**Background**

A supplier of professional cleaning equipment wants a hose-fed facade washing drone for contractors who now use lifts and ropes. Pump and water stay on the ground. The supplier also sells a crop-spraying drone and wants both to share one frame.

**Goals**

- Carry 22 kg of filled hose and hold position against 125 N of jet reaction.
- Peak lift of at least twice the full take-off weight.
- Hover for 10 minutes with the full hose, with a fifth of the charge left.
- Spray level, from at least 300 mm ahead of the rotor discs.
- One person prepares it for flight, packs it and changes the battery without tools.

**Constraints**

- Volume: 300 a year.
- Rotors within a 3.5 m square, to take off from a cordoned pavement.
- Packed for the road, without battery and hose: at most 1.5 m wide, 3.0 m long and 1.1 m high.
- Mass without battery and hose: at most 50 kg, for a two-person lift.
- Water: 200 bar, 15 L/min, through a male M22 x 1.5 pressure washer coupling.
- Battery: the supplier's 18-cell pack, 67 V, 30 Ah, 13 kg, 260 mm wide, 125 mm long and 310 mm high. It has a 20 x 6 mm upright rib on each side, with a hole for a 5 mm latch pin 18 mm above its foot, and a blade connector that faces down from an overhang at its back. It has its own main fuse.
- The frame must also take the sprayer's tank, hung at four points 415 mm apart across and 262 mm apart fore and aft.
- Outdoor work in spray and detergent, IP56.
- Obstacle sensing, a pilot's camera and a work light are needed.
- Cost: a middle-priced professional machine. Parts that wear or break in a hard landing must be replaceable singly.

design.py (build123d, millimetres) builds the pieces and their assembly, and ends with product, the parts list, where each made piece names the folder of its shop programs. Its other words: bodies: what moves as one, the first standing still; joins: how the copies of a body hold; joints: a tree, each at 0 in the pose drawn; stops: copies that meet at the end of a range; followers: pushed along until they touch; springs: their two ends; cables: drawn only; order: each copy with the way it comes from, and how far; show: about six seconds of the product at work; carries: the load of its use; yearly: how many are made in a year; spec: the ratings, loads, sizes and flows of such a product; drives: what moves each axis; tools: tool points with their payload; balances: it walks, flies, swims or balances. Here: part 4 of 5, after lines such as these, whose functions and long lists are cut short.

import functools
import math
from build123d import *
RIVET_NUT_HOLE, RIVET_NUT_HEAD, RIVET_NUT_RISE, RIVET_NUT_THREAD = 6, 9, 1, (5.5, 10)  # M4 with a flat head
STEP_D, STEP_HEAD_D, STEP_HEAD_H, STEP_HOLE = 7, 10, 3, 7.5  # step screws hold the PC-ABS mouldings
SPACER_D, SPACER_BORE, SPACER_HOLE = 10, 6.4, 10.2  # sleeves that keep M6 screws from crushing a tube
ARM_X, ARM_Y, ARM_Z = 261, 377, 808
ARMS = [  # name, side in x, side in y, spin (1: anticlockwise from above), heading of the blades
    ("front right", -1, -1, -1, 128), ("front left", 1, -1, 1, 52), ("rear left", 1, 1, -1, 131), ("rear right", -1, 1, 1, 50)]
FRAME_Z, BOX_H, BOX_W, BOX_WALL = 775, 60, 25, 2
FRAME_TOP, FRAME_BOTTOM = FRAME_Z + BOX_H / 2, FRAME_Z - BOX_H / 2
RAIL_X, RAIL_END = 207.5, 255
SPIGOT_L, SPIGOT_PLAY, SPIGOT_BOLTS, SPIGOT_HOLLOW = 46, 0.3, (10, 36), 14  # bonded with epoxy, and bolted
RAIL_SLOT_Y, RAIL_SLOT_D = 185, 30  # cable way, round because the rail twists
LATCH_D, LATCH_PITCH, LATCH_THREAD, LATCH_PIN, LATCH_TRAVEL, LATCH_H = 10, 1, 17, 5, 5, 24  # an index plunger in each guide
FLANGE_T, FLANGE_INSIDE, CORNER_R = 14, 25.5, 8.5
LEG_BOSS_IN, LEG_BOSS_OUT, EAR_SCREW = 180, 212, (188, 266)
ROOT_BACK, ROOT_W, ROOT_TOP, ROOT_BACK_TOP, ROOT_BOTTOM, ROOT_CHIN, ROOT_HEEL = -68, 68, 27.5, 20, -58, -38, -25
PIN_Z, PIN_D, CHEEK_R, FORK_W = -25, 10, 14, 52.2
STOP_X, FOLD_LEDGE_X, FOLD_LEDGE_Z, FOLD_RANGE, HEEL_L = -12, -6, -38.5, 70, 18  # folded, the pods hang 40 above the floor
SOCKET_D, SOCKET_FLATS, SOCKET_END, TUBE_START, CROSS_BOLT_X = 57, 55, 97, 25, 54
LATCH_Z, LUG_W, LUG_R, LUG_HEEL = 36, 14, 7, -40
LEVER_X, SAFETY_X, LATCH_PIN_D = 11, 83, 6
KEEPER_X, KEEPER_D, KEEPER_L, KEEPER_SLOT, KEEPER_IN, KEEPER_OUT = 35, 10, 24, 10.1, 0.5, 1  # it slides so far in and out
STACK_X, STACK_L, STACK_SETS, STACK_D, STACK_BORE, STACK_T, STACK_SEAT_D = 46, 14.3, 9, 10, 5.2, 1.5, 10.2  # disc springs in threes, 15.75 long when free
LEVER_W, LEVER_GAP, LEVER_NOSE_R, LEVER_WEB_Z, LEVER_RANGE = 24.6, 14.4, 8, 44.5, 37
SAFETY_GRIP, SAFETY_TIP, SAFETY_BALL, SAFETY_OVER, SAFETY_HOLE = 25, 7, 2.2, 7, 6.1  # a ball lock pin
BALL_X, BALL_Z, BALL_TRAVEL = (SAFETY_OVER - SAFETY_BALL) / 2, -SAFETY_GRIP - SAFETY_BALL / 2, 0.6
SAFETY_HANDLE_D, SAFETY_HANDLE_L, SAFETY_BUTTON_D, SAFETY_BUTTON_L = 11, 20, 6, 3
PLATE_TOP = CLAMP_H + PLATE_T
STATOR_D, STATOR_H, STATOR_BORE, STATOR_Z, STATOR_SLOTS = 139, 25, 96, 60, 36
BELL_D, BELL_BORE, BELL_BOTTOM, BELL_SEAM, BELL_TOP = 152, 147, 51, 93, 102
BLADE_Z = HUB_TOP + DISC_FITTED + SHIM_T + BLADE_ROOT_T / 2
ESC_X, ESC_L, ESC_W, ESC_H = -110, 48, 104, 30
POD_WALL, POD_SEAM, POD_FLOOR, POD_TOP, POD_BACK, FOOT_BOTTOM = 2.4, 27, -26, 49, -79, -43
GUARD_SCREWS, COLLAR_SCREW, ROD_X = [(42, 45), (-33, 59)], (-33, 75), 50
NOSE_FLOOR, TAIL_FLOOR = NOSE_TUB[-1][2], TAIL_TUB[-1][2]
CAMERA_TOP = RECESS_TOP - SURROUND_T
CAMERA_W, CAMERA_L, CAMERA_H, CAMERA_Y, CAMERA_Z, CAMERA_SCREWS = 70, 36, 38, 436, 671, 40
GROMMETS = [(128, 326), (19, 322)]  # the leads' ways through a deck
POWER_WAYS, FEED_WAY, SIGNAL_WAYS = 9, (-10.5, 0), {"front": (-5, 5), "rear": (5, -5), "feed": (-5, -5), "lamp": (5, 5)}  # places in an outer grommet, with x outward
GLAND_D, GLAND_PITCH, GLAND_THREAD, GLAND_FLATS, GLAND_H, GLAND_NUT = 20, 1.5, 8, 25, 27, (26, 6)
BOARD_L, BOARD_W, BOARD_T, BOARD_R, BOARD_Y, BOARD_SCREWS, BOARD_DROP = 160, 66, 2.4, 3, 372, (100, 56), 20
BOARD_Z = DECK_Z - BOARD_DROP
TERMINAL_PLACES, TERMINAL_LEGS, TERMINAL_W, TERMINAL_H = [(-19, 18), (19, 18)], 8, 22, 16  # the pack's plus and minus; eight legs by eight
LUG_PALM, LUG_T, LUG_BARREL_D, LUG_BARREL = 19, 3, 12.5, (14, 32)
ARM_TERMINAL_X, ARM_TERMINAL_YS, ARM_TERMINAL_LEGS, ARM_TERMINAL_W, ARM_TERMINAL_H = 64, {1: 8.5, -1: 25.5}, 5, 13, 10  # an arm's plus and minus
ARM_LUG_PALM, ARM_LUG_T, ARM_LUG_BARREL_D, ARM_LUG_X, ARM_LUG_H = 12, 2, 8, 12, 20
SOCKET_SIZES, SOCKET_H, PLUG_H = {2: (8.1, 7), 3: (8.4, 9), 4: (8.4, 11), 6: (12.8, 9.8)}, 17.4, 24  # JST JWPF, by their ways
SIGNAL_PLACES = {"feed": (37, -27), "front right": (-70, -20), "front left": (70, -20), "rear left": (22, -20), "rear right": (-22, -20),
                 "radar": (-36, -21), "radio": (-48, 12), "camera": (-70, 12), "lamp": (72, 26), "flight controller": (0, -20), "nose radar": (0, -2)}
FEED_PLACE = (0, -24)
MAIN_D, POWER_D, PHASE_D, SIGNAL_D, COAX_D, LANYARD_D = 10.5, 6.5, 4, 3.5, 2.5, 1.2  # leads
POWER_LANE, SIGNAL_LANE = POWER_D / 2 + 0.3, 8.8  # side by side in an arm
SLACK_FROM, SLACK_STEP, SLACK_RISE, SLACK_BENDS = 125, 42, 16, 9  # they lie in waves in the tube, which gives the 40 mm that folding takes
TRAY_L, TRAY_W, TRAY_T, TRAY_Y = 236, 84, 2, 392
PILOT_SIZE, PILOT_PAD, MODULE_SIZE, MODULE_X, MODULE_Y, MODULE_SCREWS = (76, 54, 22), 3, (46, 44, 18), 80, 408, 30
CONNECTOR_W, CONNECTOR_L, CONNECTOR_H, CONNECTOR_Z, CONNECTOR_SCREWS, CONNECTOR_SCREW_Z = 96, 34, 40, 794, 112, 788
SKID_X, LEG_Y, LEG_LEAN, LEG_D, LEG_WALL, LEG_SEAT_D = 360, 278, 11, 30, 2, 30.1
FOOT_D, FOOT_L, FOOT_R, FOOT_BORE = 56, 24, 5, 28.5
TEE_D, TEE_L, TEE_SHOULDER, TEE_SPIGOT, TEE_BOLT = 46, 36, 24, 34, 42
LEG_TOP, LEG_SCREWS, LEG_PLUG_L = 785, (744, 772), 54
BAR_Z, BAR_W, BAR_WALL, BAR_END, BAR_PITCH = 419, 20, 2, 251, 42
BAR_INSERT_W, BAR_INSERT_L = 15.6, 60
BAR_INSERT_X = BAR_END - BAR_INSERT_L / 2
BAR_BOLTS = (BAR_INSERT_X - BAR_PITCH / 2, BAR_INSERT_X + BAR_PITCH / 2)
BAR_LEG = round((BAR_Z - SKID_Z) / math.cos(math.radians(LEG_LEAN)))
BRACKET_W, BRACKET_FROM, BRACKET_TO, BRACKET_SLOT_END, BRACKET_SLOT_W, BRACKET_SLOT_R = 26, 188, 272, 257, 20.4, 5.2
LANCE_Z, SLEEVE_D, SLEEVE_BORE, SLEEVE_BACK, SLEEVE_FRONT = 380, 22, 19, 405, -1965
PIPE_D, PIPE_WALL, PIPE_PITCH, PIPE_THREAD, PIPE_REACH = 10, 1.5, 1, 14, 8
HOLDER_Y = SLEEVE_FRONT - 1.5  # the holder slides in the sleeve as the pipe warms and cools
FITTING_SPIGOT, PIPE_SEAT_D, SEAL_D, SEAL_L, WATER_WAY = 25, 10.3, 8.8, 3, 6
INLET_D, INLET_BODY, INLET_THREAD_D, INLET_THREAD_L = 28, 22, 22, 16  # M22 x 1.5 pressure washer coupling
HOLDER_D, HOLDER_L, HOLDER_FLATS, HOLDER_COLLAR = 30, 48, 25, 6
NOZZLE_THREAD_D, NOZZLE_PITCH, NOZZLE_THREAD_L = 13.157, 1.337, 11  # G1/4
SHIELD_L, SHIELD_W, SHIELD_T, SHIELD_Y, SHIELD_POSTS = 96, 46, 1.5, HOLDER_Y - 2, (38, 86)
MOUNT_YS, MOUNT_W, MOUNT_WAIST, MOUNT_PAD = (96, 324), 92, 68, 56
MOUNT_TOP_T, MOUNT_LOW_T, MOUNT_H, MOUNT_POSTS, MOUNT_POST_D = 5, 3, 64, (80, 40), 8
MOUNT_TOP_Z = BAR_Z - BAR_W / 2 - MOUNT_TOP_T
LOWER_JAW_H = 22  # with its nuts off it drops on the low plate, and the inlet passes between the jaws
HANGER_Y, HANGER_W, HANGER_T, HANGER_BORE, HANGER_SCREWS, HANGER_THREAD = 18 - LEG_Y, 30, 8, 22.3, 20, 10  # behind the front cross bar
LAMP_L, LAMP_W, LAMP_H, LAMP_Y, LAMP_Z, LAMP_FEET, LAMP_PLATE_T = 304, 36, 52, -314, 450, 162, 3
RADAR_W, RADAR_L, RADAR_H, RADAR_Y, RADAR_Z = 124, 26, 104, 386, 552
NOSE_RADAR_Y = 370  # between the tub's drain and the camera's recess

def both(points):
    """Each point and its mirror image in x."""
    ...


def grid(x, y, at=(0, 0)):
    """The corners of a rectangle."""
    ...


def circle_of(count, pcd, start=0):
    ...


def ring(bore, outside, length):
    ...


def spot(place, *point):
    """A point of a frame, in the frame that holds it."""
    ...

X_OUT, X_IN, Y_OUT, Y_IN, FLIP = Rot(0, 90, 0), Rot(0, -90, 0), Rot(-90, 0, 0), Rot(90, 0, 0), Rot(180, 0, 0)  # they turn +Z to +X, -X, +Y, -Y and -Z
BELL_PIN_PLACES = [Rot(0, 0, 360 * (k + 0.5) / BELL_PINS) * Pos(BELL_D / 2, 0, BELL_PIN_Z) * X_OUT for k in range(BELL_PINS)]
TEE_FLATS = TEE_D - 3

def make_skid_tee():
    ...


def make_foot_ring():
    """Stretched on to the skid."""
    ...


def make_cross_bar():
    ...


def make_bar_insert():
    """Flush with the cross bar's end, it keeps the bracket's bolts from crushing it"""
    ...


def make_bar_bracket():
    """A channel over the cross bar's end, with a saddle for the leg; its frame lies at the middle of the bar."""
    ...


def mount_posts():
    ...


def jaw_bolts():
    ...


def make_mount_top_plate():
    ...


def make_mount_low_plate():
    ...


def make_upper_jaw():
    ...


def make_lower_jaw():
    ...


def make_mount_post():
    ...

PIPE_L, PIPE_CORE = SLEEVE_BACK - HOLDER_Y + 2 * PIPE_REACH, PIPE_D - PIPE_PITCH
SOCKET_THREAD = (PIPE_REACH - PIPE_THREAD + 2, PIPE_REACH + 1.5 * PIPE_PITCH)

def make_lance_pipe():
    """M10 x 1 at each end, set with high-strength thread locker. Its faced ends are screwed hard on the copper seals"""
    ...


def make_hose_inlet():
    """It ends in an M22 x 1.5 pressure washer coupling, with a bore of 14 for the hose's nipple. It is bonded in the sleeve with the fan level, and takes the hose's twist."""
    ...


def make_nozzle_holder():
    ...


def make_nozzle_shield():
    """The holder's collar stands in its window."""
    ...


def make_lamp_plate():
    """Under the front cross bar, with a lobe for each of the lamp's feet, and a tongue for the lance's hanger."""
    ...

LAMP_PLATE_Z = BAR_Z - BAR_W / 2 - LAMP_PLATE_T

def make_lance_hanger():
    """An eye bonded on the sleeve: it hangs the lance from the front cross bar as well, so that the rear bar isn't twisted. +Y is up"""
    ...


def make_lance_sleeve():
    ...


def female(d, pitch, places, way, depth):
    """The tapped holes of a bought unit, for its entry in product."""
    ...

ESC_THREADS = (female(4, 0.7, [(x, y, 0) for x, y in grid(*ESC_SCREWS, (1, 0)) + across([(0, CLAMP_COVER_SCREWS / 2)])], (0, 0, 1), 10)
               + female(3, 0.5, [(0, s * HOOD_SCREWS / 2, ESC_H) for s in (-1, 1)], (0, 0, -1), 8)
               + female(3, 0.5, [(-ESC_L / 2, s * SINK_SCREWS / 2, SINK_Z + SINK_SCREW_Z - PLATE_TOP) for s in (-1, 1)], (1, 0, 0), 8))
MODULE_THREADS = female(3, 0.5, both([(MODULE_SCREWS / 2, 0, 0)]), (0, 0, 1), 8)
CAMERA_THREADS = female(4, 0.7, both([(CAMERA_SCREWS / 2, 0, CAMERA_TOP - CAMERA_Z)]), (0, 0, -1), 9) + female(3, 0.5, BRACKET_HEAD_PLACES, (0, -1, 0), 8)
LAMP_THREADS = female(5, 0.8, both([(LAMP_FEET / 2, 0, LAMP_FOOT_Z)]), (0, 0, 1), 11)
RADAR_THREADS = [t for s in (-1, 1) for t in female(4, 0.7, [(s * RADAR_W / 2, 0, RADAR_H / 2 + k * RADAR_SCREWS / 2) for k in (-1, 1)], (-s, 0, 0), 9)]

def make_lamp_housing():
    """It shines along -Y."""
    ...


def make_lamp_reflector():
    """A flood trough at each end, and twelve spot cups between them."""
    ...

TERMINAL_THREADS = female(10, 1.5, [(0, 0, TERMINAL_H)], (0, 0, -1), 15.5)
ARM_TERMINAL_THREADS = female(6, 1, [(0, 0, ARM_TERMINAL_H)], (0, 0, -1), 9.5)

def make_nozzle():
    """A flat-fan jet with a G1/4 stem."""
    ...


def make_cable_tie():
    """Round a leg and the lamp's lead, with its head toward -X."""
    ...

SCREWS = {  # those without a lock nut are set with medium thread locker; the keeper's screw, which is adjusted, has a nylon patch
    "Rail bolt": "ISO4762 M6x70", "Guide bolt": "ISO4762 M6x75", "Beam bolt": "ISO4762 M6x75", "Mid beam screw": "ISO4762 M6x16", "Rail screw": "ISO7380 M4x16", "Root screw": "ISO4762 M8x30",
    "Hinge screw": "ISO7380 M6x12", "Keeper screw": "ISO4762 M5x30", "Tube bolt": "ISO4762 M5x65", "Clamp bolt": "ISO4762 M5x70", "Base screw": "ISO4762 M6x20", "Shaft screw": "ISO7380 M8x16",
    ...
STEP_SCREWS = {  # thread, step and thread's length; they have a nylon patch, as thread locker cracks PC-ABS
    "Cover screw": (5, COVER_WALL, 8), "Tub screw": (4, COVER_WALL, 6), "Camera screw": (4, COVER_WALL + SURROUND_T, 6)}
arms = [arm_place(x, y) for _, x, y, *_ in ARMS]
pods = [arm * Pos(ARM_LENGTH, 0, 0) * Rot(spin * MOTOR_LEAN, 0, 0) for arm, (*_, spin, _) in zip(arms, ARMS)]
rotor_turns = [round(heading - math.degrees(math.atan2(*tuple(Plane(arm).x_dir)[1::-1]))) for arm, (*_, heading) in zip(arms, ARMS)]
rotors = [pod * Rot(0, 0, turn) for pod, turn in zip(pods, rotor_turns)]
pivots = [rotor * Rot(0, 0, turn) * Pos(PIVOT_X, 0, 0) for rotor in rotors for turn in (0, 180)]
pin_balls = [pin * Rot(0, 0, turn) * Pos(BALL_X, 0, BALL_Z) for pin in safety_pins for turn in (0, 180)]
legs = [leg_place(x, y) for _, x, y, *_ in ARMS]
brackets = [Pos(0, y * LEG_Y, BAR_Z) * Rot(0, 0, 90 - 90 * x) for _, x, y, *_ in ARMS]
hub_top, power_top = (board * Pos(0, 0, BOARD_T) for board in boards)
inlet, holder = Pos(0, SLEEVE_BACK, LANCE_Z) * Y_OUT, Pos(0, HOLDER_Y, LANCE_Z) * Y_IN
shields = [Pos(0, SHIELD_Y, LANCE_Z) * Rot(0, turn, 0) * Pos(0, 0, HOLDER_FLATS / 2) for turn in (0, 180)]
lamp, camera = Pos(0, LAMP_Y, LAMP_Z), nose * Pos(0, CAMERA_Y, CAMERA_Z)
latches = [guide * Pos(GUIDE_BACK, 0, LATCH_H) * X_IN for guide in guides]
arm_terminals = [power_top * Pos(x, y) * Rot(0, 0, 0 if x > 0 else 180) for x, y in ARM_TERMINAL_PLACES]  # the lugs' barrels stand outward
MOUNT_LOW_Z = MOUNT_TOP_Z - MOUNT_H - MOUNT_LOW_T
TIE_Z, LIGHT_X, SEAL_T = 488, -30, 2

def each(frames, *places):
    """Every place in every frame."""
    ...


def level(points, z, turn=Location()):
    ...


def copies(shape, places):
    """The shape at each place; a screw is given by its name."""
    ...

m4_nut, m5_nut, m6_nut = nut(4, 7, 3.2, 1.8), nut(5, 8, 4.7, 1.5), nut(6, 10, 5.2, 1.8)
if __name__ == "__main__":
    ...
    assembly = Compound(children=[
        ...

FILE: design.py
        *copies(make_skid_tee(), legs),  # Skid tee
        *copies(make_foot_ring(), [leg * Rot(-90 * way * x * y, 0, 0) * Pos(0, 0, TEE_L / 2) for leg, (_, x, y, *_) in zip(legs, ARMS) for way in (-1, 1)]),  # Foot ring
        *copies("Tee bolt", each(legs, Pos(-LEG_D / 2, 0, TEE_BOLT) * X_IN)),  # Tee bolt
        *copies("Skid bolt", each(legs, Pos(-TEE_FLATS / 2, 0, 0) * X_IN)),  # Skid bolt
        *copies(m5_nut, each(legs, Pos(LEG_D / 2, 0, TEE_BOLT) * X_OUT, Pos(TEE_FLATS / 2, 0, 0) * X_OUT)),  # Tee nut
        *copies(make_bar_bracket(), brackets),  # Bar bracket
        *copies("Bracket screw", each(legs, Pos(LEG_D / 2, 0, BAR_LEG) * X_OUT)),  # Bracket screw
        *copies(make_cross_bar(), level([(0, -LEG_Y), (0, LEG_Y)], BAR_Z)),  # Cross bar
        *copies(make_bar_insert(), [Pos(x, y, BAR_Z) * Y_OUT for y in (-LEG_Y, LEG_Y) for x in (-BAR_INSERT_X, BAR_INSERT_X)]),  # Bar insert
        *copies(ring(SPACER_BORE, SPACER_D, BAR_W - BAR_WALL), level(both([(BAR_PITCH / 2, -LEG_Y), (BAR_PITCH / 2, LEG_Y)]), BAR_Z - BAR_W / 2 + BAR_WALL)),  # Bar sleeve

        *copies("Bar bolt", [Pos(x, y - BRACKET_W / 2, BAR_Z) * Y_IN for y in (-LEG_Y, LEG_Y) for x, in both([(x,) for x in BAR_BOLTS])]),  # Bar bolt
        *copies(m5_nut, [Pos(x, y + BRACKET_W / 2, BAR_Z) * Y_OUT for y in (-LEG_Y, LEG_Y) for x, in both([(x,) for x in BAR_BOLTS])]),  # Bar nut
        legs[1] * Pos(0, 0, TIE_Z) * make_cable_tie(),  # Cable tie-1

        Pos(0, -LEG_Y, LAMP_PLATE_Z) * make_lamp_plate(),  # Lamp plate-1
        lamp * make_lamp_housing(),  # Lamp housing-1
        lamp * make_lamp_reflector(),  # Lamp reflector-1
        *copies("Lamp screw", level(both([(LAMP_FEET / 2, LAMP_Y)]), LAMP_PLATE_Z, FLIP)),  # Lamp screw
        *copies("Hanger bolt", level(both([(BAR_PITCH / 2, -LEG_Y)]), LAMP_PLATE_Z, FLIP) + level(both([(BAR_PITCH / 2, LEG_Y)]), MOUNT_TOP_Z, FLIP)),  # Hanger bolt
        *copies(m6_nut, level(both([(BAR_PITCH / 2, -LEG_Y), (BAR_PITCH / 2, LEG_Y)]), BAR_Z + BAR_W / 2)),  # Hanger nut
        Pos(0, 0, MOUNT_TOP_Z) * make_mount_top_plate(),  # Mount top plate-1
        Pos(0, 0, MOUNT_LOW_Z) * make_mount_low_plate(),  # Mount low plate-1
        *copies(make_upper_jaw(), level([(0, y) for y in MOUNT_YS], LANCE_Z)),  # Upper jaw
        *copies(make_lower_jaw(), level([(0, y) for y in MOUNT_YS], LANCE_Z, FLIP)),  # Lower jaw
        *copies("Jaw bolt", level(jaw_bolts(), MOUNT_TOP_Z + MOUNT_TOP_T)),  # Jaw bolt
        *copies(m5_nut, level(jaw_bolts(), LANCE_Z - LOWER_JAW_H, FLIP)),  # Jaw nut
        *copies(make_mount_post(), level(mount_posts(), MOUNT_TOP_Z - MOUNT_H)),  # Mount post
        *copies("Post screw", level(mount_posts(), MOUNT_TOP_Z + MOUNT_TOP_T) + level(mount_posts(), MOUNT_LOW_Z, FLIP)),  # Post screw
        Pos(0, SLEEVE_FRONT, LANCE_Z) * Y_OUT * make_lance_sleeve(),  # Lance sleeve-1
        Pos(0, HANGER_Y + HANGER_T / 2, LANCE_Z) * Y_IN * make_lance_hanger(),  # Lance hanger-1
        *copies("Hanger screw", level(both([(HANGER_SCREWS / 2, HANGER_Y)]), LAMP_PLATE_Z + LAMP_PLATE_T)),  # Hanger screw
        Pos(0, HOLDER_Y - PIPE_REACH, LANCE_Z) * Y_OUT * make_lance_pipe(),  # Lance pipe-1
        inlet * make_hose_inlet(),  # Hose inlet-1
        holder * make_nozzle_holder(),  # Nozzle holder-1
        *copies(ring(WATER_WAY, SEAL_D, SEAL_L), each([inlet, holder], Pos(0, 0, PIPE_REACH))),  # Pipe seal
        holder * Pos(0, 0, HOLDER_L) * ring(13.3, 18, SEAL_T),  # Nozzle seal-1
        holder * Pos(0, 0, HOLDER_L + SEAL_T) * make_nozzle(),  # Nozzle-1
        *copies(make_nozzle_shield(), shields),  # Nozzle shield
        *copies(ring(3, 6, HOLDER_FLATS), each(shields[:1], *level(grid(*SHIELD_POSTS), -HOLDER_FLATS))),  # Shield post
        *copies("Shield screw", each(shields, *level(grid(*SHIELD_POSTS), SHIELD_T))),  # Shield screw
    ])


# ---------------------------------------------------------------- product
BLACK, BLACK_PAINT, GRAPHITE, BLUE, GREY = "#26262a anodised", "#26262a paint", "#2b2b2f plastic", "#1e90f5 plastic", "#8e8e9a plastic"
MADE = {  # material, finish
    "aluminium 6061-T6": {BLACK: ["Side rail", "Cross beam", "Mid beam", "Corner left", "Corner right", "Clamp half", "Motor plate", "Stator base", "Bell cap", "Leg", "Skid", "Skid tee",
                                  "Cross bar", "Bar bracket", "Upper jaw", "Lower jaw", "Tank seat", "Battery guide", "Lance hanger", "Leg insert"],
                          "aluminium": ["Bearing spacer", "Shaft spacer", "Mount post", "Antenna mast"]},
    "aluminium 7075-T6": {BLACK: ["Arm root", "Arm socket", "Buckle lever", "Blade hub", "Blade bridge", "Mount top plate", "Mount low plate"]},
    "aluminium 5052-H32": {BLACK: ["Ledge", "Deck", "Avionics tray", "Radar hoop", "Lamp plate", "Nozzle shield"]},
    "aluminium 6063-T6": {"aluminium": ["Heat sink"]},
    "stainless steel 303": {"stainless steel": ["Motor shaft", "Shaft washer"], "blackened steel": ["Hose inlet"]},
    "stainless steel 304": {"stainless steel": ["Lance pipe"]},
    "alloy steel 42CrMo4": {"nickel": ["Hinge pin", "Lever pin", "Keeper pin"]},
    "mild steel S235": {BLACK_PAINT: ["Rotor yoke"]},
    "brass C360": {"copper": ["Nozzle holder"]},
    "phosphor bronze": {"bronze": ["Blade bush"]},
    "PC-ABS": {BLUE: ["Nose cover", "Tail cover"], GREY: ["Nose tub", "Tail tub"], "black plastic": ["Camera surround"]},
    "PA6-GF30": {GRAPHITE: ["Pod guard", "Pod collar", "Controller hood", "Clamp cover", "Blade CW", "Blade CCW", "Blade core CW", "Blade core CCW"]},
    "acetal (POM)": {"black plastic": ["Leg plug", "Bar insert"], "white plastic": ["Drag washer"]},
    "rubber EPDM": {"black rubber": ["Foot ring"]},
    "FR4": {"green": ["Power board", "Hub board"]}}


def unit(name, material, finish, grams, **more):
    return {"bought": name, "material": material, "finish": finish, "grams": grams, **more}


def male(d, pitch, z0, z1):
    return [{"male": True, "d": d, "pitch": pitch, "from": [0, 0, z0], "to": [0, 0, z1]}]


def bore_thread(d, pitch, z0, z1):
    return female(d, pitch, [(0, 0, z0)], (0, 0, 1), z1 - z0)


MOTOR = "brushless outrunner motor kit 139 x 25, 45 KV, 18S, 3 kW rated, 10 kW peak: potted stator and magnet ring"
LIGHT_BAR, PILOT_CAMERA = "searchlight bar 304 mm, LED, 12 V 24 W, IP67", "pilot-view camera 1080p, 12 V 3 W, IP67"
BATTERY_SOCKET, BALL_PIN = "anti-spark blade battery connector 100 V 300 A, 600 A peak", "ball lock pin 6 x 25, button handle, stainless, 16 kN double shear, with lanyard"
LATCH, SOCKET = "index plunger M10x1, pin 5, travel 5, with rest position", "JST JWPF {}-way board socket with its keyed and latched plug, 100 V 3 A, IPX7"
SOCKET_NAMES = {2: "Feed socket", 3: "CAN socket", 4: "Signal socket", 6: "Pilot socket"}
BRIGHT = ["Hinge screw", "Bar bolt", "Mid beam screw", "Leg screw", "Camera bracket screw", "Terminal screw", "Arm terminal screw"]
pieces = {name: {"folder": name.lower().replace(" ", "_"), "material": material, "finish": finish} for material, looks in MADE.items() for finish, names in looks.items() for name in names}
pieces["Lance pipe"]["threads"] = male(PIPE_D, PIPE_PITCH, 0, PIPE_THREAD) + male(PIPE_D, PIPE_PITCH, PIPE_L, PIPE_L - PIPE_THREAD)
for fitting in ("Hose inlet", "Nozzle holder"):
    pieces[fitting]["threads"] = bore_thread(PIPE_D, PIPE_PITCH, *SOCKET_THREAD)
pieces["Hose inlet"]["threads"] += male(INLET_THREAD_D, 1.5, INLET_BODY + INLET_THREAD_L, INLET_BODY + 3)
pieces["Nozzle holder"]["threads"] += bore_thread(NOZZLE_THREAD_D, NOZZLE_PITCH, HOLDER_L - 14, HOLDER_L)
pieces |= {name: {"bought": size, "material": "stainless steel 304", "finish": "stainless steel" if name in BRIGHT else "blackened steel"} for name, size in SCREWS.items()}
pieces |= {name: unit(f"socket shoulder screw M{d} x {length}, shoulder {STEP_D} x {step:g}, stainless, with a nylon patch", "stainless steel 304", "blackened steel", 3.3, threads=male(d, {4: 0.7, 5: 0.8}[d], -step, -step - length))
           for name, (d, step, length) in STEP_SCREWS.items()}
pieces |= {name: {"bought": size} | ({"material": "stainless steel 304", "finish": "blackened steel"} if name.endswith("nut") else {"finish": "stainless steel"}) for size, names in {
    "ISO10511 M4": ["Hoop nut"], "ISO7040 M5": ["Connector nut", "Tube nut", "Tee nut", "Bar nut", "Jaw nut"], "ISO7040 M6": ["Rail nut", "Beam nut", "Hanger nut"],
    "ISO4035 M6": ["Rod nut"], "ISO4026 M5x20": ["Mast stud"], "ISO2338 6x16": ["Root dowel"], "ISO2338 4x8": ["Lean dowel"],
    "BEARING 6003": ["Bearing inner ring", "Bearing outer ring"],  # stainless 6003-2RS, sealed on both sides
    "DIN6799 5": ["Lever clip"], "CLINCH M4": ["Clinch nut"]}.items() for name in names}
pieces |= {
    "Arm tube": unit("roll-wrapped carbon fibre tube 50 x 44 x 687, cut and drilled", "carbon fibre", "#2a2a2e plastic", 470),
    "Lance sleeve": unit("carbon fibre tube 22 x 19 x 2370", "carbon fibre", "#2a2a2e plastic", 352),
    "Stator": unit(MOTOR, "electrical steel and copper", "copper", 1250),
    "Magnet ring": unit(MOTOR, "NdFeB", "nickel", 235),
    "Bearing circlip": unit("bore circlip DIN 472 35 x 1.5, groove 37 x 1.6", "spring steel", "blackened steel", 3.3, flexible=True),
    "Speed controller": unit("potted FOC speed controller 18S, 60 A rated, 200 A peak, CAN, IPX6", "aluminium", BLACK, 290, threads=ESC_THREADS),
    "Navigation light": unit("navigation light, LED, 12 V 2 W, self-adhesive, IP67", "PC", "white plastic", 25),
    "Hinge bush": unit("flanged composite bush 10 x 12 x 9, flange 18", "mild steel strip with sintered bronze and PTFE lining", "tin-plated steel", 3.4),
    "Safety pin": unit(BALL_PIN, "stainless steel 304", "stainless steel", 16),
    "Pin ball": unit(BALL_PIN, "hardened stainless steel 420", "stainless steel", 0.04),
    "Keeper spring": unit("stack of 27 disc springs DIN 2093 A, 10 x 5.2 x 0.5, stainless, nine sets of three, 850 N", "stainless spring steel 301", "stainless steel", 6),
    "Drag spring": unit("disc spring DIN 2093 C, 28 x 14.2 x 0.8, stainless, 630 N at 0.5", "stainless spring steel 301", "stainless steel", 2.9, flexible=True),
    "Drag shim": unit("shim ring DIN 988 14 x 20 x 1, hardened stainless", "hardened stainless steel 420", "stainless steel", 1.3),
    "Latch body": unit(LATCH, "stainless steel 303", "stainless steel", 10, threads=male(LATCH_D, LATCH_PITCH, -1, -LATCH_THREAD)),
    "Latch plunger": unit(LATCH, "stainless steel pin with a PA6 knob", "black plastic", 10),
    "Bell pin": unit("slotted spring pin ISO 8752 2 x 6, heavy duty, stainless, 2.82 kN", "stainless spring steel 301", "blackened steel", 0.1, flexible=True),
    "Rivet nut": unit("blind rivet nut M4, flat head, sheet 0.5-3, steel", "zinc steel", "zinc steel", 1.4, threads=bore_thread(4, 0.7, -RIVET_NUT_THREAD[1], -RIVET_NUT_THREAD[0])),
    "Hinge washer": unit("large or penny washer ISO7093 M6, 18 x 1.6, stainless", "stainless steel", "stainless steel", 2.8),
    "Rod antenna": unit("2.4 GHz rod antenna 112 mm, M6 stud", "ABS", "black plastic", 12, threads=male(6, 1, 0, 9)),
    "RTK antenna": unit("helical RTK antenna 38 x 51, M12 stud with seal", "PC", "black plastic", 35, threads=male(12, 1.75, 0, -12)),
    "Flight controller": unit("flight controller 5 V 4 W, triple IMU, barometer, compass, CAN, IP67", "aluminium", "#44444a paint", 120),
    "Damping pad": unit("self-adhesive damping foam pad 70 x 48 x 3", "foam", "grey", 2),
    "RTK receiver": unit("dual-antenna RTK receiver 5 V 2 W, CAN, IP67", "aluminium", "aluminium", 55, threads=MODULE_THREADS),
    "Radio": unit("2.4 GHz control and video radio 12 V 4 W, IP67", "aluminium", BLACK, 60, threads=MODULE_THREADS),
    "Radar": unit("24 GHz obstacle radar 12 V 3 W, CAN, IP67", "PC", "white plastic", 260, threads=RADAR_THREADS),
    "Camera": unit(PILOT_CAMERA, "PC", "black plastic", 95, threads=CAMERA_THREADS),
    "Camera bezel": unit(PILOT_CAMERA, "aluminium", "aluminium", 5),
    "Lamp housing": unit(LIGHT_BAR, "aluminium", BLACK, 420, threads=LAMP_THREADS),
    "Lamp reflector": unit(LIGHT_BAR, "PC", "chrome", 90),
    "Battery connector": unit(BATTERY_SOCKET, "PA6-GF30 V0", "black plastic", 150),
    "Connector blades": unit(BATTERY_SOCKET, "copper and PA6-GF30 V0", "brass", 55),
    "Arm terminal": unit("board screw terminal M6, 13 x 13, 25 legs, 250 A", "brass", "tin", 12, threads=ARM_TERMINAL_THREADS),
    "Arm lug": unit("crimp cable lug 10 mm2, M6, angled 90 degrees", "copper", "tin", 5),
    "Arm boot": unit("silicone terminal boot for an M6 terminal and a 6.5 mm lead", "silicone", "black rubber", 2.5, flexible=True),
    "Power terminal": unit("board screw terminal M10, 22 x 22, 64 legs, 350 A, 600 A for 30 s", "brass", "tin", 55, threads=TERMINAL_THREADS),
    "Cable lug": unit("crimp cable lug 35 mm2, M10", "copper", "tin", 18),
    "Terminal boot": unit("silicone terminal boot for an M10 terminal and a 10.5 mm lead", "silicone", "black rubber", 6, flexible=True),
    **{name: unit(SOCKET.format(ways), "PBT V0", "white plastic", 2) for ways, name in SOCKET_NAMES.items()},
    "Board standoff": unit("brass board pillar M3 x 20, tapped through", "brass", "brass", 3.5, threads=bore_thread(3, 0.5, 0, BOARD_DROP)),
    "Shield post": unit("aluminium round spacer M3 x 25, threaded, outside 6", "aluminium", "plain aluminium", 1.5, threads=bore_thread(3, 0.5, 0, HOLDER_FLATS)),
    "Crush sleeve": unit("plain round spacer for M5, 8 x 5.3 x 25, aluminium", "aluminium", "aluminium", 1.9),
    "Bar sleeve": unit("plain round spacer for M6, 10 x 6.4 x 18, aluminium", "aluminium", "aluminium", 2.3),
    "Cable gland": unit("nylon cable gland, thread M20 x 1.5, for a lead of 7 to 13 mm, IP68", "PA6", "black plastic", 13, threads=male(GLAND_D, GLAND_PITCH, 0, -GLAND_THREAD)),
    "Gland nut": unit("nylon lock nut M20 x 1.5, 26 across flats", "PA6", "black plastic", 2, threads=bore_thread(GLAND_D, GLAND_PITCH, 0, GLAND_NUT[1])),
    "Grommet": unit("slit sealing grommet for a 20 mm hole and one 3.5 mm lead, 2 mm panel", "rubber EPDM", "black rubber", 2.8, flexible=True),
    **{name: unit(f"slit sealing grommet for a 30 mm hole and {leads} leads, 2 mm panel", "rubber EPDM", "black rubber", 5, flexible=True)
       for name, leads in (("Power grommet", "five"), ("Left grommet", "four"), ("Right grommet", "three"))},
    "Tube grommet": unit("edge grommet strip for a 3 mm wall, cut to 102", "rubber EPDM", "black rubber", 2, flexible=True),
    "Radar grommet": unit("slit sealing grommet for a 16 mm hole and one 3.5 mm lead, 4.5 mm panel", "rubber EPDM", "black rubber", 2.4, flexible=True),
    "Slot grommet": unit("edge grommet strip for a 2 mm wall, cut to 94", "rubber EPDM", "black rubber", 1.9, flexible=True),
    "Lead bush": unit("slit multi-lead sealing insert for a 25 mm bore", "rubber EPDM", "black rubber", 7, flexible=True),
    "Cable tie": unit("cable tie 4.8 x 200, nylon, 220 N", "PA6", "black plastic", 1, flexible=True),
    "Pipe seal": unit("soft copper sealing ring 8.8 x 6 x 3, 400 bar", "copper", "copper", 0.9),
    "Nozzle seal": unit("soft copper sealing washer for G1/4, 13.3 x 18 x 2", "copper", "copper", 2.1),
    "Nozzle": unit("flat-fan pressure washer nozzle G1/4, 25 degrees, size 045, 280 bar", "stainless steel 303", "blackened steel", 22, threads=male(NOZZLE_THREAD_D, NOZZLE_PITCH, 0, -NOZZLE_THREAD_L))}


def named(name, *numbers):
    return [f"{name}-{k}" for k in numbers]


def first(name, count):
    return named(name, *range(1, count + 1))


def share(i, *names, each=1):
    """The copies that belong to arm, leg or end number i."""
    return [copy for name in names for copy in named(name, *range(i * each + 1, (i + 1) * each + 1))]


def one(name, i):
    return f"{name}-{i + 1}"


def at(frame, *point):
    return [round(v, 3) for v in spot(frame, *point)]


def way(frame, *direction):
    return [round(v, 6) for v in (spot(frame, *direction) - frame.position).normalized()]


def blade(k, piece="Blade"):
    """The blades, or their cores, in the order of the pivots."""
    return f"{piece} {'CCW' if ARMS[k // 2][3] > 0 else 'CW'}-{k // 4 * 2 + k % 2 + 1}"


CORNERS = ["Corner left-1", "Corner right-1", "Corner left-2", "Corner right-2"]
HUB_PARTS = ["Feed socket-1", "Pilot socket-1"] + first("CAN socket", 4) + first("Signal socket", 5)
POWER_PARTS = ["Feed socket-2"] + first("Power terminal", 2) + first("Arm terminal", 8)
SAFETY_OUT, BLADE_LEAD, BLADE_LAG, BLADE_FOLD, ROTOR_SPEED = SAFETY_GRIP + SAFETY_TIP + 8, 153, 141, 85, 15000
bodies, joints, stops, joins, drives, followers, springs, parked, blades_in, balls_in = {"frame": ["Side rail-1"]}, [], [], [], [], [], [], {}, {}, {}
for i, ((side, _, _, spin, _), arm, pod) in enumerate(zip(ARMS, arms, pods)):
    lever, keeper, socket, root, tube = (one(name, i) for name in ("Buckle lever", "Keeper pin", "Arm socket", "Arm root", "Arm tube"))
    bodies[f"{side} arm"] = (
        share(i, "Arm socket", "Keeper spring", "Arm tube", "Tube grommet", "Tube bolt", "Tube nut", "Lean dowel", "Motor plate", "Stator base", "Stator", "Bearing spacer", "Bearing circlip", "Speed controller",
              "Heat sink", "Controller hood", "Clamp cover", "Pod guard", "Pod collar", "Navigation light")
        + share(i, "Hinge bush", "Bearing outer ring", "Sink screw", "Hood screw", "Collar screw", each=2)
        + share(i, "Clamp half", "Clamp bolt", "Base screw", "Controller screw", each=4) + share(i, "Guard screw", each=6) + share(i, "Rod antenna", "Rod nut") * (i < 2))
    bodies[f"{side} lever"] = [lever]
    bodies[f"{side} keeper"] = share(i, "Keeper pin", "Keeper screw")
    bodies[f"{side} pin"] = share(i, "Safety pin")
    bodies[f"{side} rotor"] = (share(i, "Motor shaft", "Shaft spacer", "Shaft washer", "Shaft screw", "Rotor yoke", "Magnet ring", "Bell cap", "Blade hub", "Blade bridge")
                               + share(i, "Bearing inner ring", "Blade screw", "Drag spring", "Drag shim", "Drag washer", each=2) + share(i, "Hub screw", "Bell pin", each=4))
    parked[f"{side} rotor"] = (90 - rotor_turns[i] + 180) % 360 - 180  # the hub lies across the arm
    folded = {f"{side} blade 1": BLADE_FOLD, f"{side} blade 2": -BLADE_FOLD}
    blades_in |= folded
    released = {f"{side} ball {k}": BALL_TRAVEL for k in (1, 2)}
    balls_in |= released
    unlocked = released | {f"{side} pin": SAFETY_OUT, f"{side} lever": LEVER_RANGE}
    joints += [
        {"name": f"{side} fold", "type": "hinge", "on": "frame", "moves": f"{side} arm", "at": at(arm, 0, 0, PIN_Z), "axis": way(arm, 0, 1, 0), "range": [0, FOLD_RANGE],
         "after": unlocked | {f"{side} rotor": parked[f"{side} rotor"]} | folded, "holds_by": [lever, keeper]},
        {"name": f"{side} keeper", "type": "slide", "on": f"{side} arm", "moves": f"{side} keeper", "at": at(arm, KEEPER_X, 0, LATCH_Z), "axis": way(arm, 1, 0, 0), "range": [-KEEPER_IN, KEEPER_OUT]},
        {"name": f"{side} pin", "type": "slide", "on": f"{side} arm", "moves": f"{side} pin", "at": at(arm, SAFETY_X, 0, LATCH_Z), "axis": way(arm, 0, -1, 0), "range": [0, SAFETY_OUT],
         "after": released, "comes_out": True, "holds_by": [one("Pin ball", 2 * i), lever]},
        {"name": f"{side} lever", "type": "hinge", "on": "frame", "moves": f"{side} lever", "at": at(arm, LEVER_X, 0, LATCH_Z), "axis": way(arm, 0, -1, 0), "range": [0, LEVER_RANGE],
         "after": released | {f"{side} pin": SAFETY_OUT}, "holds_by": [one("Safety pin", i), lever]},
        {"name": f"{side} rotor", "type": "hinge", "on": f"{side} arm", "moves": f"{side} rotor", "at": at(pod, 0, 0, BELL_TOP), "axis": way(pod, 0, 0, 1)}]
    for k, name in enumerate(released, 2 * i):
        bodies[name] = [one("Pin ball", k)]
        joints.append({"name": name, "type": "slide", "on": f"{side} pin", "moves": name, "at": at(pin_balls[k], 0, 0, 0), "axis": way(pin_balls[k], -1, 0, 0), "range": [0, BALL_TRAVEL],
                       "holds_by": [one("Safety pin", i), one("Pin ball", k)]})
    for k in (2 * i, 2 * i + 1):
        name = f"{side} blade {k % 2 + 1}"
        core, bush = blade(k, "Blade core"), one("Blade bush", k)
        bodies[name] = [blade(k), core, bush]
        joins += [[core, bush, "overmould"], [blade(k), core, "overmould"], [blade(k), bush, "overmould"]]
        joints.append({"name": name, "type": "hinge", "on": f"{side} rotor", "moves": name, "at": at(pivots[k], 0, 0, BLADE_Z), "axis": way(pod, 0, 0, 1),
                       "range": sorted((spin * BLADE_LEAD, -spin * BLADE_LAG)), "holds_by": [one("Drag washer", k), blade(k)]})
    stops += [{"joint": f"{side} fold", "at": end, "between": [socket, root]} for end in (0, FOLD_RANGE)] + [{"joint": f"{side} lever", "at": LEVER_RANGE, "between": [lever, root]}]
    stops += [{"joint": f"{side} keeper", "at": end, "between": [keeper, socket]} for end in (-KEEPER_IN, KEEPER_OUT)]
    followers.append({"joint": f"{side} keeper", "between": [keeper, lever], "toward": 1})
    springs.append({"copy": one("Keeper spring", i), "from": [f"{side} arm", at(arm, STACK_X, 0, LATCH_Z)], "to": [f"{side} keeper", at(arm, STACK_X + STACK_L, 0, LATCH_Z)]})
    drives.append({"joint": f"{side} rotor", "by": share(i, "Stator", "Magnet ring"), "rated": 16, "peak": 40, "speed": ROTOR_SPEED})
    joins += [[dowel_pin, CORNERS[i], "press"] for dowel_pin in share(i, "Root dowel", each=2)]
    joins += [[copy, socket, "press"] for copy in share(i, "Hinge bush", each=2)]
    joins += [[race, one("Motor shaft", i), "press"] for race in share(i, "Bearing inner ring", each=2)]
    joins += [[race, one("Stator base", i), "press"] for race in share(i, "Bearing outer ring", each=2)]
    joins += [[one("Lean dowel", i), one("Clamp half", 4 * i + (spin > 0)), "press"], [*share(i, "Stator", "Stator base"), "glue"],
              [*share(i, "Magnet ring", "Rotor yoke"), "glue"], [*share(i, "Bell cap", "Rotor yoke"), "glue"], [*share(i, "Navigation light", "Pod guard"), "glue"],
              [*share(i, "Lever clip", "Lever pin"), "snap"], [one("Lead bush", i), CORNERS[i], "press"]]
    joins += [[tube, socket, "glue"]]
    joins += [[pin, one("Rotor yoke", i), "press"] for pin in share(i, "Bell pin", each=4)]
    joins += [[foot, one("Skid", int(ARMS[i][1] > 0)), "press"] for foot in share(i, "Foot ring", each=2)]  # stretched on
for i, (side, latch) in enumerate(zip(("right", "left"), latches)):
    bodies[f"{side} latch"] = share(i, "Latch plunger")
    joints.append({"name": f"{side} latch", "type": "slide", "on": "frame", "moves": f"{side} latch", "at": at(latch, 0, 0, 0), "axis": way(latch, 0, 0, 1), "range": [0, LATCH_TRAVEL],
                   "holds_by": share(i, "Latch body", "Latch plunger")})
joins += [[copy, one("Side rail", i), "crimp"] for i in (0, 1) for copy in share(i, "Rivet nut", each=8)]  # set with a riveting tool
joins += [[copy, one("Deck", i), "press"] for i in (0, 1) for copy in share(i, "Clinch nut", each=4)]
joins += [[copy, "Hub board-1", "solder"] for copy in HUB_PARTS] + [[copy, "Power board-1", "solder"] for copy in POWER_PARTS]
joins += [[one(boot, k), one(terminal, k), "press"] for boot, terminal, count in (("Terminal boot", "Power terminal", 2), ("Arm boot", "Arm terminal", 8)) for k in range(count)]  # stretched on
joins += [[corner, box, "glue"] for i, corner in enumerate(CORNERS) for box in (one("Side rail", int(ARMS[i][1] > 0)), one("Cross beam", i // 2))]
joins += [[copy, deck, "snap"] for deck, grommets in (("Deck-1", ["Left grommet-1", "Right grommet-1"]), ("Deck-2", first("Power grommet", 2))) for copy in grommets]
joins += [[copy, "Lance sleeve-1", "glue"] for copy in ("Hose inlet-1", "Lance hanger-1")]
joins += [["Damping pad-1", "Avionics tray-1", "glue"], ["Damping pad-1", "Flight controller-1", "glue"], ["Cable tie-1", "Leg-2", "tie"]]
joins += [["Connector blades-1", "Battery connector-1", "press"], ["Lamp reflector-1", "Lamp housing-1", "glue"]]  # each pair is one unit, and comes joined by its maker


# ---------------------------------------------------------------- order of assembly
ABOVE, BELOW, AHEAD, BEHIND = [0, 0, 1], [0, 0, -1], [0, -1, 0], [0, 1, 0]


def put(names, comes_from=None, travel=30):
    return {"put": [names] if isinstance(names, str) else names} | ({"from": comes_from, "travel": travel} if comes_from else {})


def group(name, *steps):
    return {"group": name, "steps": list(steps)}


def frame_end(end):
    """A cross beam between its two corners, each with its arm root."""
    steps = []
    for i in (2 * end, 2 * end + 1):
        out, back = way(arms[i], 1, 0, 0), way(arms[i], -1, 0, 0)
        steps.append(group(f"corner {i + 1}", put(CORNERS[i]), put(share(i, "Root dowel", each=2), out, 12), put(one("Arm root", i), out, 15), put(share(i, "Root screw", each=4), back, 32)))
    return [*steps, group(f"frame end {end + 1}", put(one("Cross beam", end)), *[put(f"@corner {i + 1}", [ARMS[i][1], 0, 0], SPIGOT_L + 5) for i in (2 * end, 2 * end + 1)])]


def deck_steps(end, board, parts, *glands):
    screws = share(end, "Board screw", each=8)
    return [group(board.lower(), put(f"{board}-1"), put(parts, BELOW, 20)),
            group(f"deck {end + 1}", put(one("Deck", end)), put(share(end, "Clinch nut", each=4), ABOVE, 5), *glands,
                  put(share(end, "Board standoff", each=4), BELOW, 10), put(screws[:4], ABOVE, 10), put(f"@{board.lower()}", BELOW), put(screws[4:], BELOW, 10)),
            put(f"@deck {end + 1}", BELOW, 60)]


def gear_steps(skid, *pair):
    """One skid with its two legs, put on from the side."""
    steps = [put(one("Skid", skid))]
    for i in pair:
        leg, along = legs[i], [0, ARMS[i][2], 0]
        inner, outer = share(i, "Foot ring", each=2)
        bolt_nut, skid_nut = share(i, "Tee nut", each=2)
        steps += [put(inner, along, 2 * FOOT_L + TEE_L + 5), put(one("Skid tee", i), along, FOOT_L + TEE_L + 5), put(outer, along, FOOT_L + 5), put(one("Leg", i), way(leg, 0, 0, 1), TEE_SPIGOT + 5),
                  put(share(i, "Tee bolt", "Skid bolt"), way(leg, -1, 0, 0), 60), put([bolt_nut, skid_nut], way(leg, 1, 0, 0), 15), put(one("Leg insert", i), way(leg, 1, 0, 0), LEG_D),
                  put(one("Leg plug", i), way(leg, 0, 0, 1), LEG_PLUG_L + 5),
                  put(one("Bar bracket", i), way(leg, -1, 0, 0), 20), put(one("Bracket screw", i), way(leg, 1, 0, 0), 45)]
    outward = way(legs[pair[0]], 1, 0, 0)
    return [group(f"gear {skid + 1}", *steps), put(f"@gear {skid + 1}", outward, 60), put([screw for i in pair for screw in share(i, "Leg screw", each=2)], outward, 45)]


def bar_steps(end):
    right, left = share(end, "Bar insert", each=2)
    return [group(f"bar {end + 1}", put(one("Cross bar", end)), put(share(end, "Bar sleeve", each=2), ABOVE, BAR_W), put(right, [-1, 0, 0], BAR_INSERT_L + 5), put(left, [1, 0, 0], BAR_INSERT_L + 5)),
            put(f"@bar {end + 1}", BELOW)]


def arm_steps(i):
    arm, pod, tag = arms[i], pods[i], i + 1
    up, down, out, near, far = way(pod, 0, 0, 1), way(pod, 0, 0, -1), way(arm, 1, 0, 0), way(arm, 0, -1, 0), way(arm, 0, 1, 0)
    races, bushes, halves = share(i, "Bearing outer ring", "Bearing inner ring", each=2), share(i, "Hinge bush", each=2), share(i, "Clamp half", each=4)
    balls = share(i, "Pin ball", each=2)
    rod = [put(one("Rod antenna", i), down, 15), put(one("Rod nut", i), up, 80)] if i < 2 else []
    return [
        group(f"guard {tag}", put(one("Pod guard", i)), *rod),
        group(f"bell {tag}", put(one("Rotor yoke", i)), put(one("Magnet ring", i), up, 40), put(one("Bell cap", i), up, 10),
              *[put(pin, way(rotors[i] * place, 0, 0, 1), 10) for pin, place in zip(share(i, "Bell pin", each=4), BELL_PIN_PLACES)],
              put(one("Motor shaft", i), down, 60), put(one("Blade hub", i), up, 10), put(share(i, "Hub screw", each=4), up, 25)),
        group(f"motor {tag}", put(one("Stator base", i)), put(races[0::2], up, 55), put(one("Bearing spacer", i), up, 45), put(one("Shaft spacer", i), up, 45), put(races[1::2], up, 20),
              put(one("Bearing circlip", i), up, 10), put(one("Stator", i), up, 40), put(one("Motor plate", i), down, 10), put(share(i, "Base screw", each=4), down, 25), put(one("Speed controller", i), up, 60),
              put(share(i, "Controller screw", each=4), down, 20), put(one("Heat sink", i), way(pod, -1, 0, 0), 10), put(share(i, "Sink screw", each=2), way(pod, -1, 0, 0), 20),
              put(one("Controller hood", i), up, 70), put(share(i, "Hood screw", each=2), up, 12), put(one("Pod collar", i), up, 70), put(share(i, "Collar screw", each=2), up, 20),
              put(f"@bell {tag}", up, 55), put(one("Shaft washer", i), down, 15), put(one("Shaft screw", i), down, 25)),
        group(f"arm {tag}", put(one("Arm socket", i)), put(bushes[0], near, 12), put(bushes[1], far, 12), put(one("Keeper pin", i), near, 30), put(one("Keeper spring", i), out, 55),
              put(one("Keeper screw", i), out, 70), put(one("Arm tube", i), out, 80), put(one("Tube grommet", i), ABOVE, 15),
              put(one("Tube bolt", i), near, 70), put(one("Tube nut", i), far, 15), put(halves[:2], up), put(one("Lean dowel", i), up, 12), put(f"@motor {tag}", up, 40), put(halves[2:], down),
              put(share(i, "Clamp bolt", each=4), down, 75), put(f"@guard {tag}", down, 70), put(one("Clamp cover", i), down, 90), put(share(i, "Guard screw", each=6), down, 90),
              put(one("Navigation light", i), down, 25)),
        put(f"@arm {tag}", out, 45), put(one("Hinge pin", i), near, 75), put(one("Hinge washer", i), far, 10), put(one("Hinge screw", i), far, 15),
        put(one("Buckle lever", i), ABOVE), put(one("Lever pin", i), near, 35), put(one("Lever clip", i), ABOVE, 12),
        put([one("Safety pin", i), *balls], near, SAFETY_OUT) | {"aside": {ball: [BALL_TRAVEL * v for v in way(place, -1, 0, 0)] for ball, place in zip(balls, pin_balls[2 * i:])}},
        put(one("Lead bush", i), way(arm, -1, 0, 0), 15)]


def radar_group(end):
    """A radar in its hoop."""
    screws = share(end, "Radar screw", each=4)
    return group(f"radar {end + 1}", put(one("Radar hoop", end)), put(one("Radar", end), BEHIND, 40), put(screws[:2], [-1, 0, 0], 15), put(screws[2:], [1, 0, 0], 15))


def hang_radar(end):
    """The steps that hang it under its tub."""
    return [put(share(end, "Hoop bolt", each=2), ABOVE, 190), put(f"@radar {end + 1}", BELOW, 15), {"put": share(end, "Hoop nut", each=2), "path": [[0, 0, -8], [0, 30, 0]]},
            put(one("Radar grommet", end), ABOVE, 190)]


def blade_steps(i):
    up, pair = way(pods[i], 0, 0, 1), (2 * i, 2 * i + 1)
    return [*[group(f"blade {k + 1}", put(one("Blade bush", k)), put(blade(k, "Blade core"), up, 25), put(blade(k), up, 25)) for k in pair],
            put(share(i, "Drag spring", each=2), up, 25), put(share(i, "Drag shim", each=2), up, 25), *[put(f"@blade {k + 1}", up, 25) for k in pair],
            put(share(i, "Drag washer", each=2), up, 5), put(one("Blade bridge", i), up, 10), put(share(i, "Blade screw", each=2), up, 25)]


order = [
    *frame_end(0), *frame_end(1), put("@frame end 2"), put(first("Side rail", 2), AHEAD, SPIGOT_L + 5), put("Mid beam-1", ABOVE, 60),
    put(named("Mid beam screw", 1, 2), [-1, 0, 0], 45), put(named("Mid beam screw", 3, 4), [1, 0, 0], 45), put("@frame end 1", AHEAD, SPIGOT_L + 5),
    *[step for i, latch in enumerate(latches) for step in (group(f"guide {i + 1}", put(one("Battery guide", i)), put(share(i, "Latch body", "Latch plunger"), way(latch, 0, 0, 1), 25)), put(f"@guide {i + 1}", ABOVE, 10))],
    put(first("Rail bolt", 4) + first("Guide bolt", 4), ABOVE, 80), put(first("Rail nut", 8), BELOW, 15), put(named("Slot grommet", 1, 2), [1, 0, 0], 10), put(named("Slot grommet", 3, 4), [-1, 0, 0], 10),
    put(first("Rivet nut", 16), ABOVE, 15), put(first("Ledge", 4) + first("Tank seat", 4), ABOVE, 10), put(first("Rail screw", 16), ABOVE, 40),
    put(["Battery connector-1", "Connector blades-1"], AHEAD, 40), put(first("Connector bolt", 2), AHEAD, 45), put(first("Crush sleeve", 2), BEHIND, 40), put(first("Connector nut", 2), BEHIND, 15),
    *deck_steps(0, "Hub board", HUB_PARTS), *deck_steps(1, "Power board", POWER_PARTS, put(first("Cable gland", 2), ABOVE, 12), put(first("Gland nut", 2), BELOW, 10)),
    group("avionics", put("Avionics tray-1"), put(["RTK receiver-1", "Radio-1", "Damping pad-1"], ABOVE, 10), put(first("Module screw", 4), BELOW, 10), put("Flight controller-1", ABOVE, 10)),
    put("@avionics", ABOVE, 40), put(first("Beam bolt", 8), ABOVE, 80), put(first("Beam nut", 8), BELOW, 15),
    put(first("Mast stud", 2), ABOVE, 15), put(first("Antenna mast", 2), ABOVE, 15),
    *gear_steps(0, 0, 3), *gear_steps(1, 1, 2), *bar_steps(0), *bar_steps(1), put(first("Bar bolt", 8), AHEAD, 40), put(first("Bar nut", 8), BEHIND, 15),
    # Each arm brings its leads. They are drawn through root, corner, rail and deck with their lugs and plugs on, and the slit bushes and grommets follow.
    # The pack's two leads get their lugs once they are through the glands.
    *[step for i in range(len(ARMS)) for step in arm_steps(i)],
    put(first("Power grommet", 2) + first("Grommet", 2) + ["Left grommet-1", "Right grommet-1"], ABOVE, 10), put(first("Arm lug", 8) + first("Cable lug", 2), BELOW, 20),
    put(first("Arm terminal screw", 8) + first("Terminal screw", 2), BELOW, 20), put(first("Arm boot", 8) + first("Terminal boot", 2), BELOW, 35),
    group("camera", put(["Camera-1", "Camera bezel-1"]), put(first("Camera bracket screw", 2), AHEAD, 10)),
    radar_group(0), radar_group(1),
    group("nose tub", put("Nose tub-1"), put("Camera surround-1", BELOW, 80), put("@camera", BELOW, 80), put(first("Camera screw", 2), ABOVE, 100), *hang_radar(0)),
    group("tail tub", put("Tail tub-1"), *hang_radar(1)),
    put(["@nose tub"], BELOW, 130), put(["@tail tub"], BELOW, 130), put(first("Tub screw", 8), BELOW, 130),
    put("Nose cover-1", ABOVE, 160), put("Tail cover-1", ABOVE, 60), put(first("Cover screw", 6), ABOVE, 70), put(first("RTK antenna", 2), ABOVE, 15),
    group("lamp", put("Lamp plate-1"), put(["Lamp housing-1", "Lamp reflector-1"], ABOVE, 10), put(first("Lamp screw", 2), BELOW, 15)),
    put("@lamp", AHEAD, 60), put("Mount top plate-1", BELOW, 10), put(first("Hanger bolt", 4), BELOW, 40), put(first("Hanger nut", 4), ABOVE, 15), {"put": ["Cable tie-1"], "in_place": "tied"},
    group("inlet", put("Hose inlet-1"), put("Pipe seal-1", AHEAD, 40)),
    group("nozzle", put("Nozzle holder-1"), put("Pipe seal-2", BEHIND, 40), put("Nozzle seal-1", AHEAD, 5), put("Nozzle-1", AHEAD, 15)),
    group("lance", put("Lance pipe-1"), put("@inlet", BEHIND, 40), put("Lance sleeve-1", AHEAD, PIPE_L), put("Lance hanger-1", AHEAD, HANGER_Y - HOLDER_Y + 20), put("@nozzle", AHEAD, 40),
          put("Nozzle shield-1", ABOVE, 10), put(first("Shield post", 4), BELOW, 10), put(named("Shield screw", 1, 2, 3, 4), ABOVE, 10), put("Nozzle shield-2", BELOW, 10), put(named("Shield screw", 5, 6, 7, 8), BELOW, 10)),
    put(first("Mount post", 8) + first("Upper jaw", 2), BELOW, 10), put(first("Post screw", 8), ABOVE, 15), put("@lance", BELOW, 70), put(first("Lower jaw", 2), BELOW, 50),
    put("Mount low plate-1", BELOW, 10), put(named("Post screw", *range(9, 17)), BELOW, 15), put(first("Jaw bolt", 4), ABOVE, 90), put(first("Jaw nut", 4), BELOW, 25),
    put(first("Hanger screw", 2), ABOVE, 15),
    *[step for i in range(len(ARMS)) for step in blade_steps(i)]]


# ---------------------------------------------------------------- leads
def lead(d, finish, *stretches):
    """A cable along straight runs with rounded corners. Each stretch is a body, a frame and the points in that frame."""
    points = [(body, spot(frame, *p)) for body, frame, *run in stretches for p in run]
    ways = [(b - a).normalized() for (_, a), (_, b) in zip(points, points[1:])]
    through = [(*points[0], ways[0])]
    for (body, corner), before, after in zip(points[1:], ways, ways[1:]):
        back = max(3.3 * d * math.tan(math.radians(before.get_angle(after) / 2)), 1)
        through += [(body, corner - before * back, before), (body, corner + after * back, after)]
    through.append((*points[-1], ways[-1]))
    return {"d": d, "finish": finish, "through": [[body, [round(v, 2) for v in p], [round(v, 3) for v in heading]] for body, p, heading in through]}


def fixed(*points):
    return ("frame", Location(), *points)

def down_the_arm(i, y):
    """Through the root, over the hinge pin and the cross bolt, and in slack waves along the tube, in the lane y."""
    slack = [(SLACK_FROM + k * SLACK_STEP, y, SLACK_RISE * (-1) ** (k + 1)) for k in range(SLACK_BENDS)]
    return [("frame", arms[i], (ROOT_BACK - FLANGE_T - 18, y, 0), (STOP_X - 2, y, 0)), (f"{ARMS[i][0]} arm", arms[i], (TUBE_START, y, 12), (SLACK_FROM - SLACK_STEP, y, 12), *slack)]


def to_controller(i, y):
    x = ESC_X + ESC_L / 2 - 4
    return [*down_the_arm(i, y), (f"{ARMS[i][0]} arm", pods[i], (x - 60, y, 0), (x, y, 0), (x, y, PLATE_TOP))]


def along_rail(side, toward, z):
    """In at one cable hole of the rail and out at the other."""
    run = [(LEG_BOSS_IN - 15, RAIL_SLOT_Y + 45), (RAIL_X + 1.5, RAIL_SLOT_Y - 20)]
    return [(side * x, -toward * y, z) for x, y in run] + [(side * x, toward * y, z) for x, y in run[::-1]]


def through_deck(side, end, dx, dy, low, high):
    """Up through an outer grommet, at that place in it."""
    x, y = GROMMETS[0]
    return [(side * (x + dx), end * (y + dy), z) for z in (low, high)]


def from_socket(frame, place, low, height=PLUG_H):
    """Out of a plug or lug under a board, and down to that level."""
    mouth = spot(frame, *place, height)
    return [tuple(mouth), (mouth.X, mouth.Y, low)]


def from_hub(socket, low):
    return from_socket(hub_top, SIGNAL_PLACES[socket], low)


# Supply rails
#   67 V (18S pack, 75.6 V full), 130 A in the hover and 580 A for seconds: battery connector -> two 35 mm2 leads -> M10 terminals of the power board. The connector is the isolator.
#     The pack is not part of the aircraft; it has its own fuse, cell protection and thermistors.
#   67 V, 4 x 33 A (145 A peak): power board -> M6 terminals -> two 10 mm2 leads in each arm -> speed controller -> three 6 mm2 phase leads -> stator.
#     No brake or encoder: the rotor's place is read from its back-EMF.
#   67 V, 0.7 A: power board (3.15 A slow fuse) -> feed lead in the left rail -> hub board, where each of the three converters has a quick fuse of its own.
#   12 V, 2.75 A from the 40 W converter, with a fuse for each branch: light bar 2 A (its plus is switched on the board by the radio's auxiliary output), two radars and camera 0.25 A each.
#   12 V, 0.35 A from a 10 W converter that feeds the radio alone.
#   5 V, 1.2 A from a 10 W converter that feeds the flight controller (0.8 A) alone, and through it the RTK receiver (0.4 A).
#   CAN from the flight controller, through the hub board, to the four speed controllers and the two radars. Each navigation light takes 12 V from its speed controller.
#   Stop: the transmitter's motor cut reaches the flight controller by the radio, and disarms all four controllers over CAN. On a lost link the aircraft descends and lands.
#   Water is started and stopped at the pump on the ground.
# A lead with several cores is drawn as one, and the braided sleeve over the leads at each hinge is not drawn
RED, SHEATH = "red rubber", "black rubber"
U_TURN, SIGNAL_TURN = BOARD_Z - 54, BOARD_Z - 46
cables = []
for x, y in TERMINAL_PLACES:
    barrel = spot(power_top, x, y - LUG_BARREL[1], TERMINAL_H + LUG_BARREL_D / 2)
    cables.append(lead(MAIN_D, RED if x < 0 else SHEATH, fixed((barrel.X, GROMMETS[1][1], CONNECTOR_Z - CONNECTOR_H / 2), (barrel.X, GROMMETS[1][1], barrel.Z), tuple(barrel))))
for i, (side, x, y, *_) in enumerate(ARMS):
    body, front = f"{side} arm", y < 0
    for terminal, pole, finish in zip(arm_terminals[2 * i:], (1, -1), (RED, SHEATH)):
        start, hole = from_socket(terminal, (ARM_LUG_X, 0), U_TURN, ARM_TERMINAL_H + ARM_LUG_H), (pole * POWER_WAYS / 2, y * POWER_WAYS / 2)
        if front:
            run = through_deck(x, 1, *hole, U_TURN, FRAME_Z + pole * POWER_LANE) + along_rail(x, -1, FRAME_Z + pole * POWER_LANE) + [(x * 150, -290 + pole * 4, ARM_Z - 12)]
        else:
            run = through_deck(x, 1, *hole, U_TURN, ARM_Z)
        cables.append(lead(POWER_D, finish, fixed(*start, *run), *to_controller(i, pole * x * y * POWER_LANE)))
    if front:
        run = from_hub(side, SIGNAL_TURN) + through_deck(x, -1, *SIGNAL_WAYS["front"], SIGNAL_TURN, ARM_Z)
    else:
        run = from_hub(side, SIGNAL_TURN) + through_deck(x, -1, *SIGNAL_WAYS["rear"], SIGNAL_TURN, FRAME_Z + 9) + along_rail(x, 1, FRAME_Z + 9) + [(x * 150, 288, ARM_Z - 12)]
    cables.append(lead(SIGNAL_D, SHEATH, fixed(*run), *to_controller(i, -SIGNAL_LANE * x * y)))
    grip, eye = -LEVER_W / 2 - SAFETY_HANDLE_L / 2, -SOCKET_FLATS / 2 - 1  # the safety pin's lanyard hangs from the tube's bolt
    cables.append(lead(LANYARD_D, "stainless steel", (f"{side} pin", arms[i], (SAFETY_X, grip, LATCH_Z - SAFETY_HANDLE_D / 2 + 1.5), (SAFETY_X, grip, LATCH_Z - 14)),
                       (body, arms[i], (SAFETY_X, eye - 8, 10), (SAFETY_X - 4, eye - 8, -22), (CROSS_BOLT_X, eye, -22), (CROSS_BOLT_X, eye, -4.25))))
    for x_end, y_end in circle_of(STATOR_SLOTS, STATOR_D - 19)[STATOR_SLOTS // 2 - 1:STATOR_SLOTS // 2 + 2]:
        cables.append(lead(PHASE_D, SHEATH, (body, pods[i], (ESC_X + ESC_L / 2, y_end, PLATE_TOP + 2.2), (x_end, y_end, PLATE_TOP + 2.2), (x_end, y_end, STATOR_Z - 4.9))))
    cables.append(lead(COAX_D, SHEATH, (body, pods[i], (-90, 18, PLATE_TOP), (-90, 18, 26), (-70, 32, 15), (-45, 32, 0), (-45, 32, POD_FLOOR))))
    if front:  # from the radio to the rod antenna
        start = [(-MODULE_X + x * 8, -MODULE_Y, z) for z in (FRAME_TOP + TRAY_T + MODULE_SIZE[2], 845)]
        cables.append(lead(COAX_D, SHEATH, fixed(*start, (x * 130, -330, 835)), *down_the_arm(i, SIGNAL_LANE * x * y),
                           (body, pods[i], (-170, 0, -12), (-60, 0, -10), (ROD_X, 0, -10), (ROD_X, 0, FOOT_BOTTOM + 9))))
MODULE_Z, PILOT_Z = FRAME_TOP + TRAY_T + MODULE_SIZE[2] / 2, FRAME_TOP + TRAY_T + PILOT_PAD + PILOT_SIZE[2] / 2
inner_x, inner_y = GROMMETS[1]
cables += [lead(SIGNAL_D, SHEATH, fixed(*run)) for run in (
    # feed, from the power board to the hub board
    from_socket(power_top, FEED_PLACE, SIGNAL_TURN) + [(45, 335, SIGNAL_TURN), (95, 335, SIGNAL_TURN)] + through_deck(1, 1, *FEED_WAY, SIGNAL_TURN, FRAME_Z - 9) + along_rail(1, -1, FRAME_Z - 9)
    + through_deck(1, -1, *SIGNAL_WAYS["feed"], SIGNAL_TURN + 6, FRAME_Z - 9)[::-1] + from_hub("feed", SIGNAL_TURN + 6)[::-1],
    # nose radar, with some slack
    from_hub("nose radar", SIGNAL_TURN) + [(45, -NOSE_RADAR_Y, SIGNAL_TURN), (45, -NOSE_RADAR_Y, 650), (0, -NOSE_RADAR_Y, 650), (0, -NOSE_RADAR_Y, NOSE_FLOOR + RADAR_Z - TAIL_FLOOR + RADAR_H / 2)],
    # tail radar
    from_hub("radar", SIGNAL_TURN + 6) + through_deck(-1, -1, *SIGNAL_WAYS["feed"], SIGNAL_TURN + 6, FRAME_Z - 9) + along_rail(-1, 1, FRAME_Z - 9)
    + through_deck(-1, 1, *FEED_WAY, SIGNAL_TURN, FRAME_Z - 9)[::-1] + [(-60, 337, 650), (0, RADAR_Y, 650), (0, RADAR_Y, RADAR_Z + RADAR_H / 2)],
    # camera
    from_hub("camera", SIGNAL_TURN) + [(-72, -422, SIGNAL_TURN), (-72, -422, BOARD_Z + 4), (0, -CAMERA_Y, BOARD_Z + 4), (0, -CAMERA_Y, CAMERA_TOP)],
    # flight controller
    from_hub("flight controller", SIGNAL_TURN) + [(inner_x, -inner_y, SIGNAL_TURN), (inner_x, -inner_y, PILOT_Z), (inner_x, PILOT_SIZE[1] / 2 - TRAY_Y, PILOT_Z)],
    # radio
    from_hub("radio", SIGNAL_TURN) + [(-inner_x, -inner_y, SIGNAL_TURN), (-inner_x, -inner_y, MODULE_Z), (-MODULE_X, -350, MODULE_Z), (-MODULE_X, MODULE_SIZE[1] / 2 - MODULE_Y, MODULE_Z)],
    # from the flight controller to the RTK receiver and the radio
    *[[(side * PILOT_SIZE[0] / 2, -MODULE_Y, MODULE_Z), (side * (MODULE_X - MODULE_SIZE[0] / 2), -MODULE_Y, MODULE_Z)] for side in (-1, 1)])]
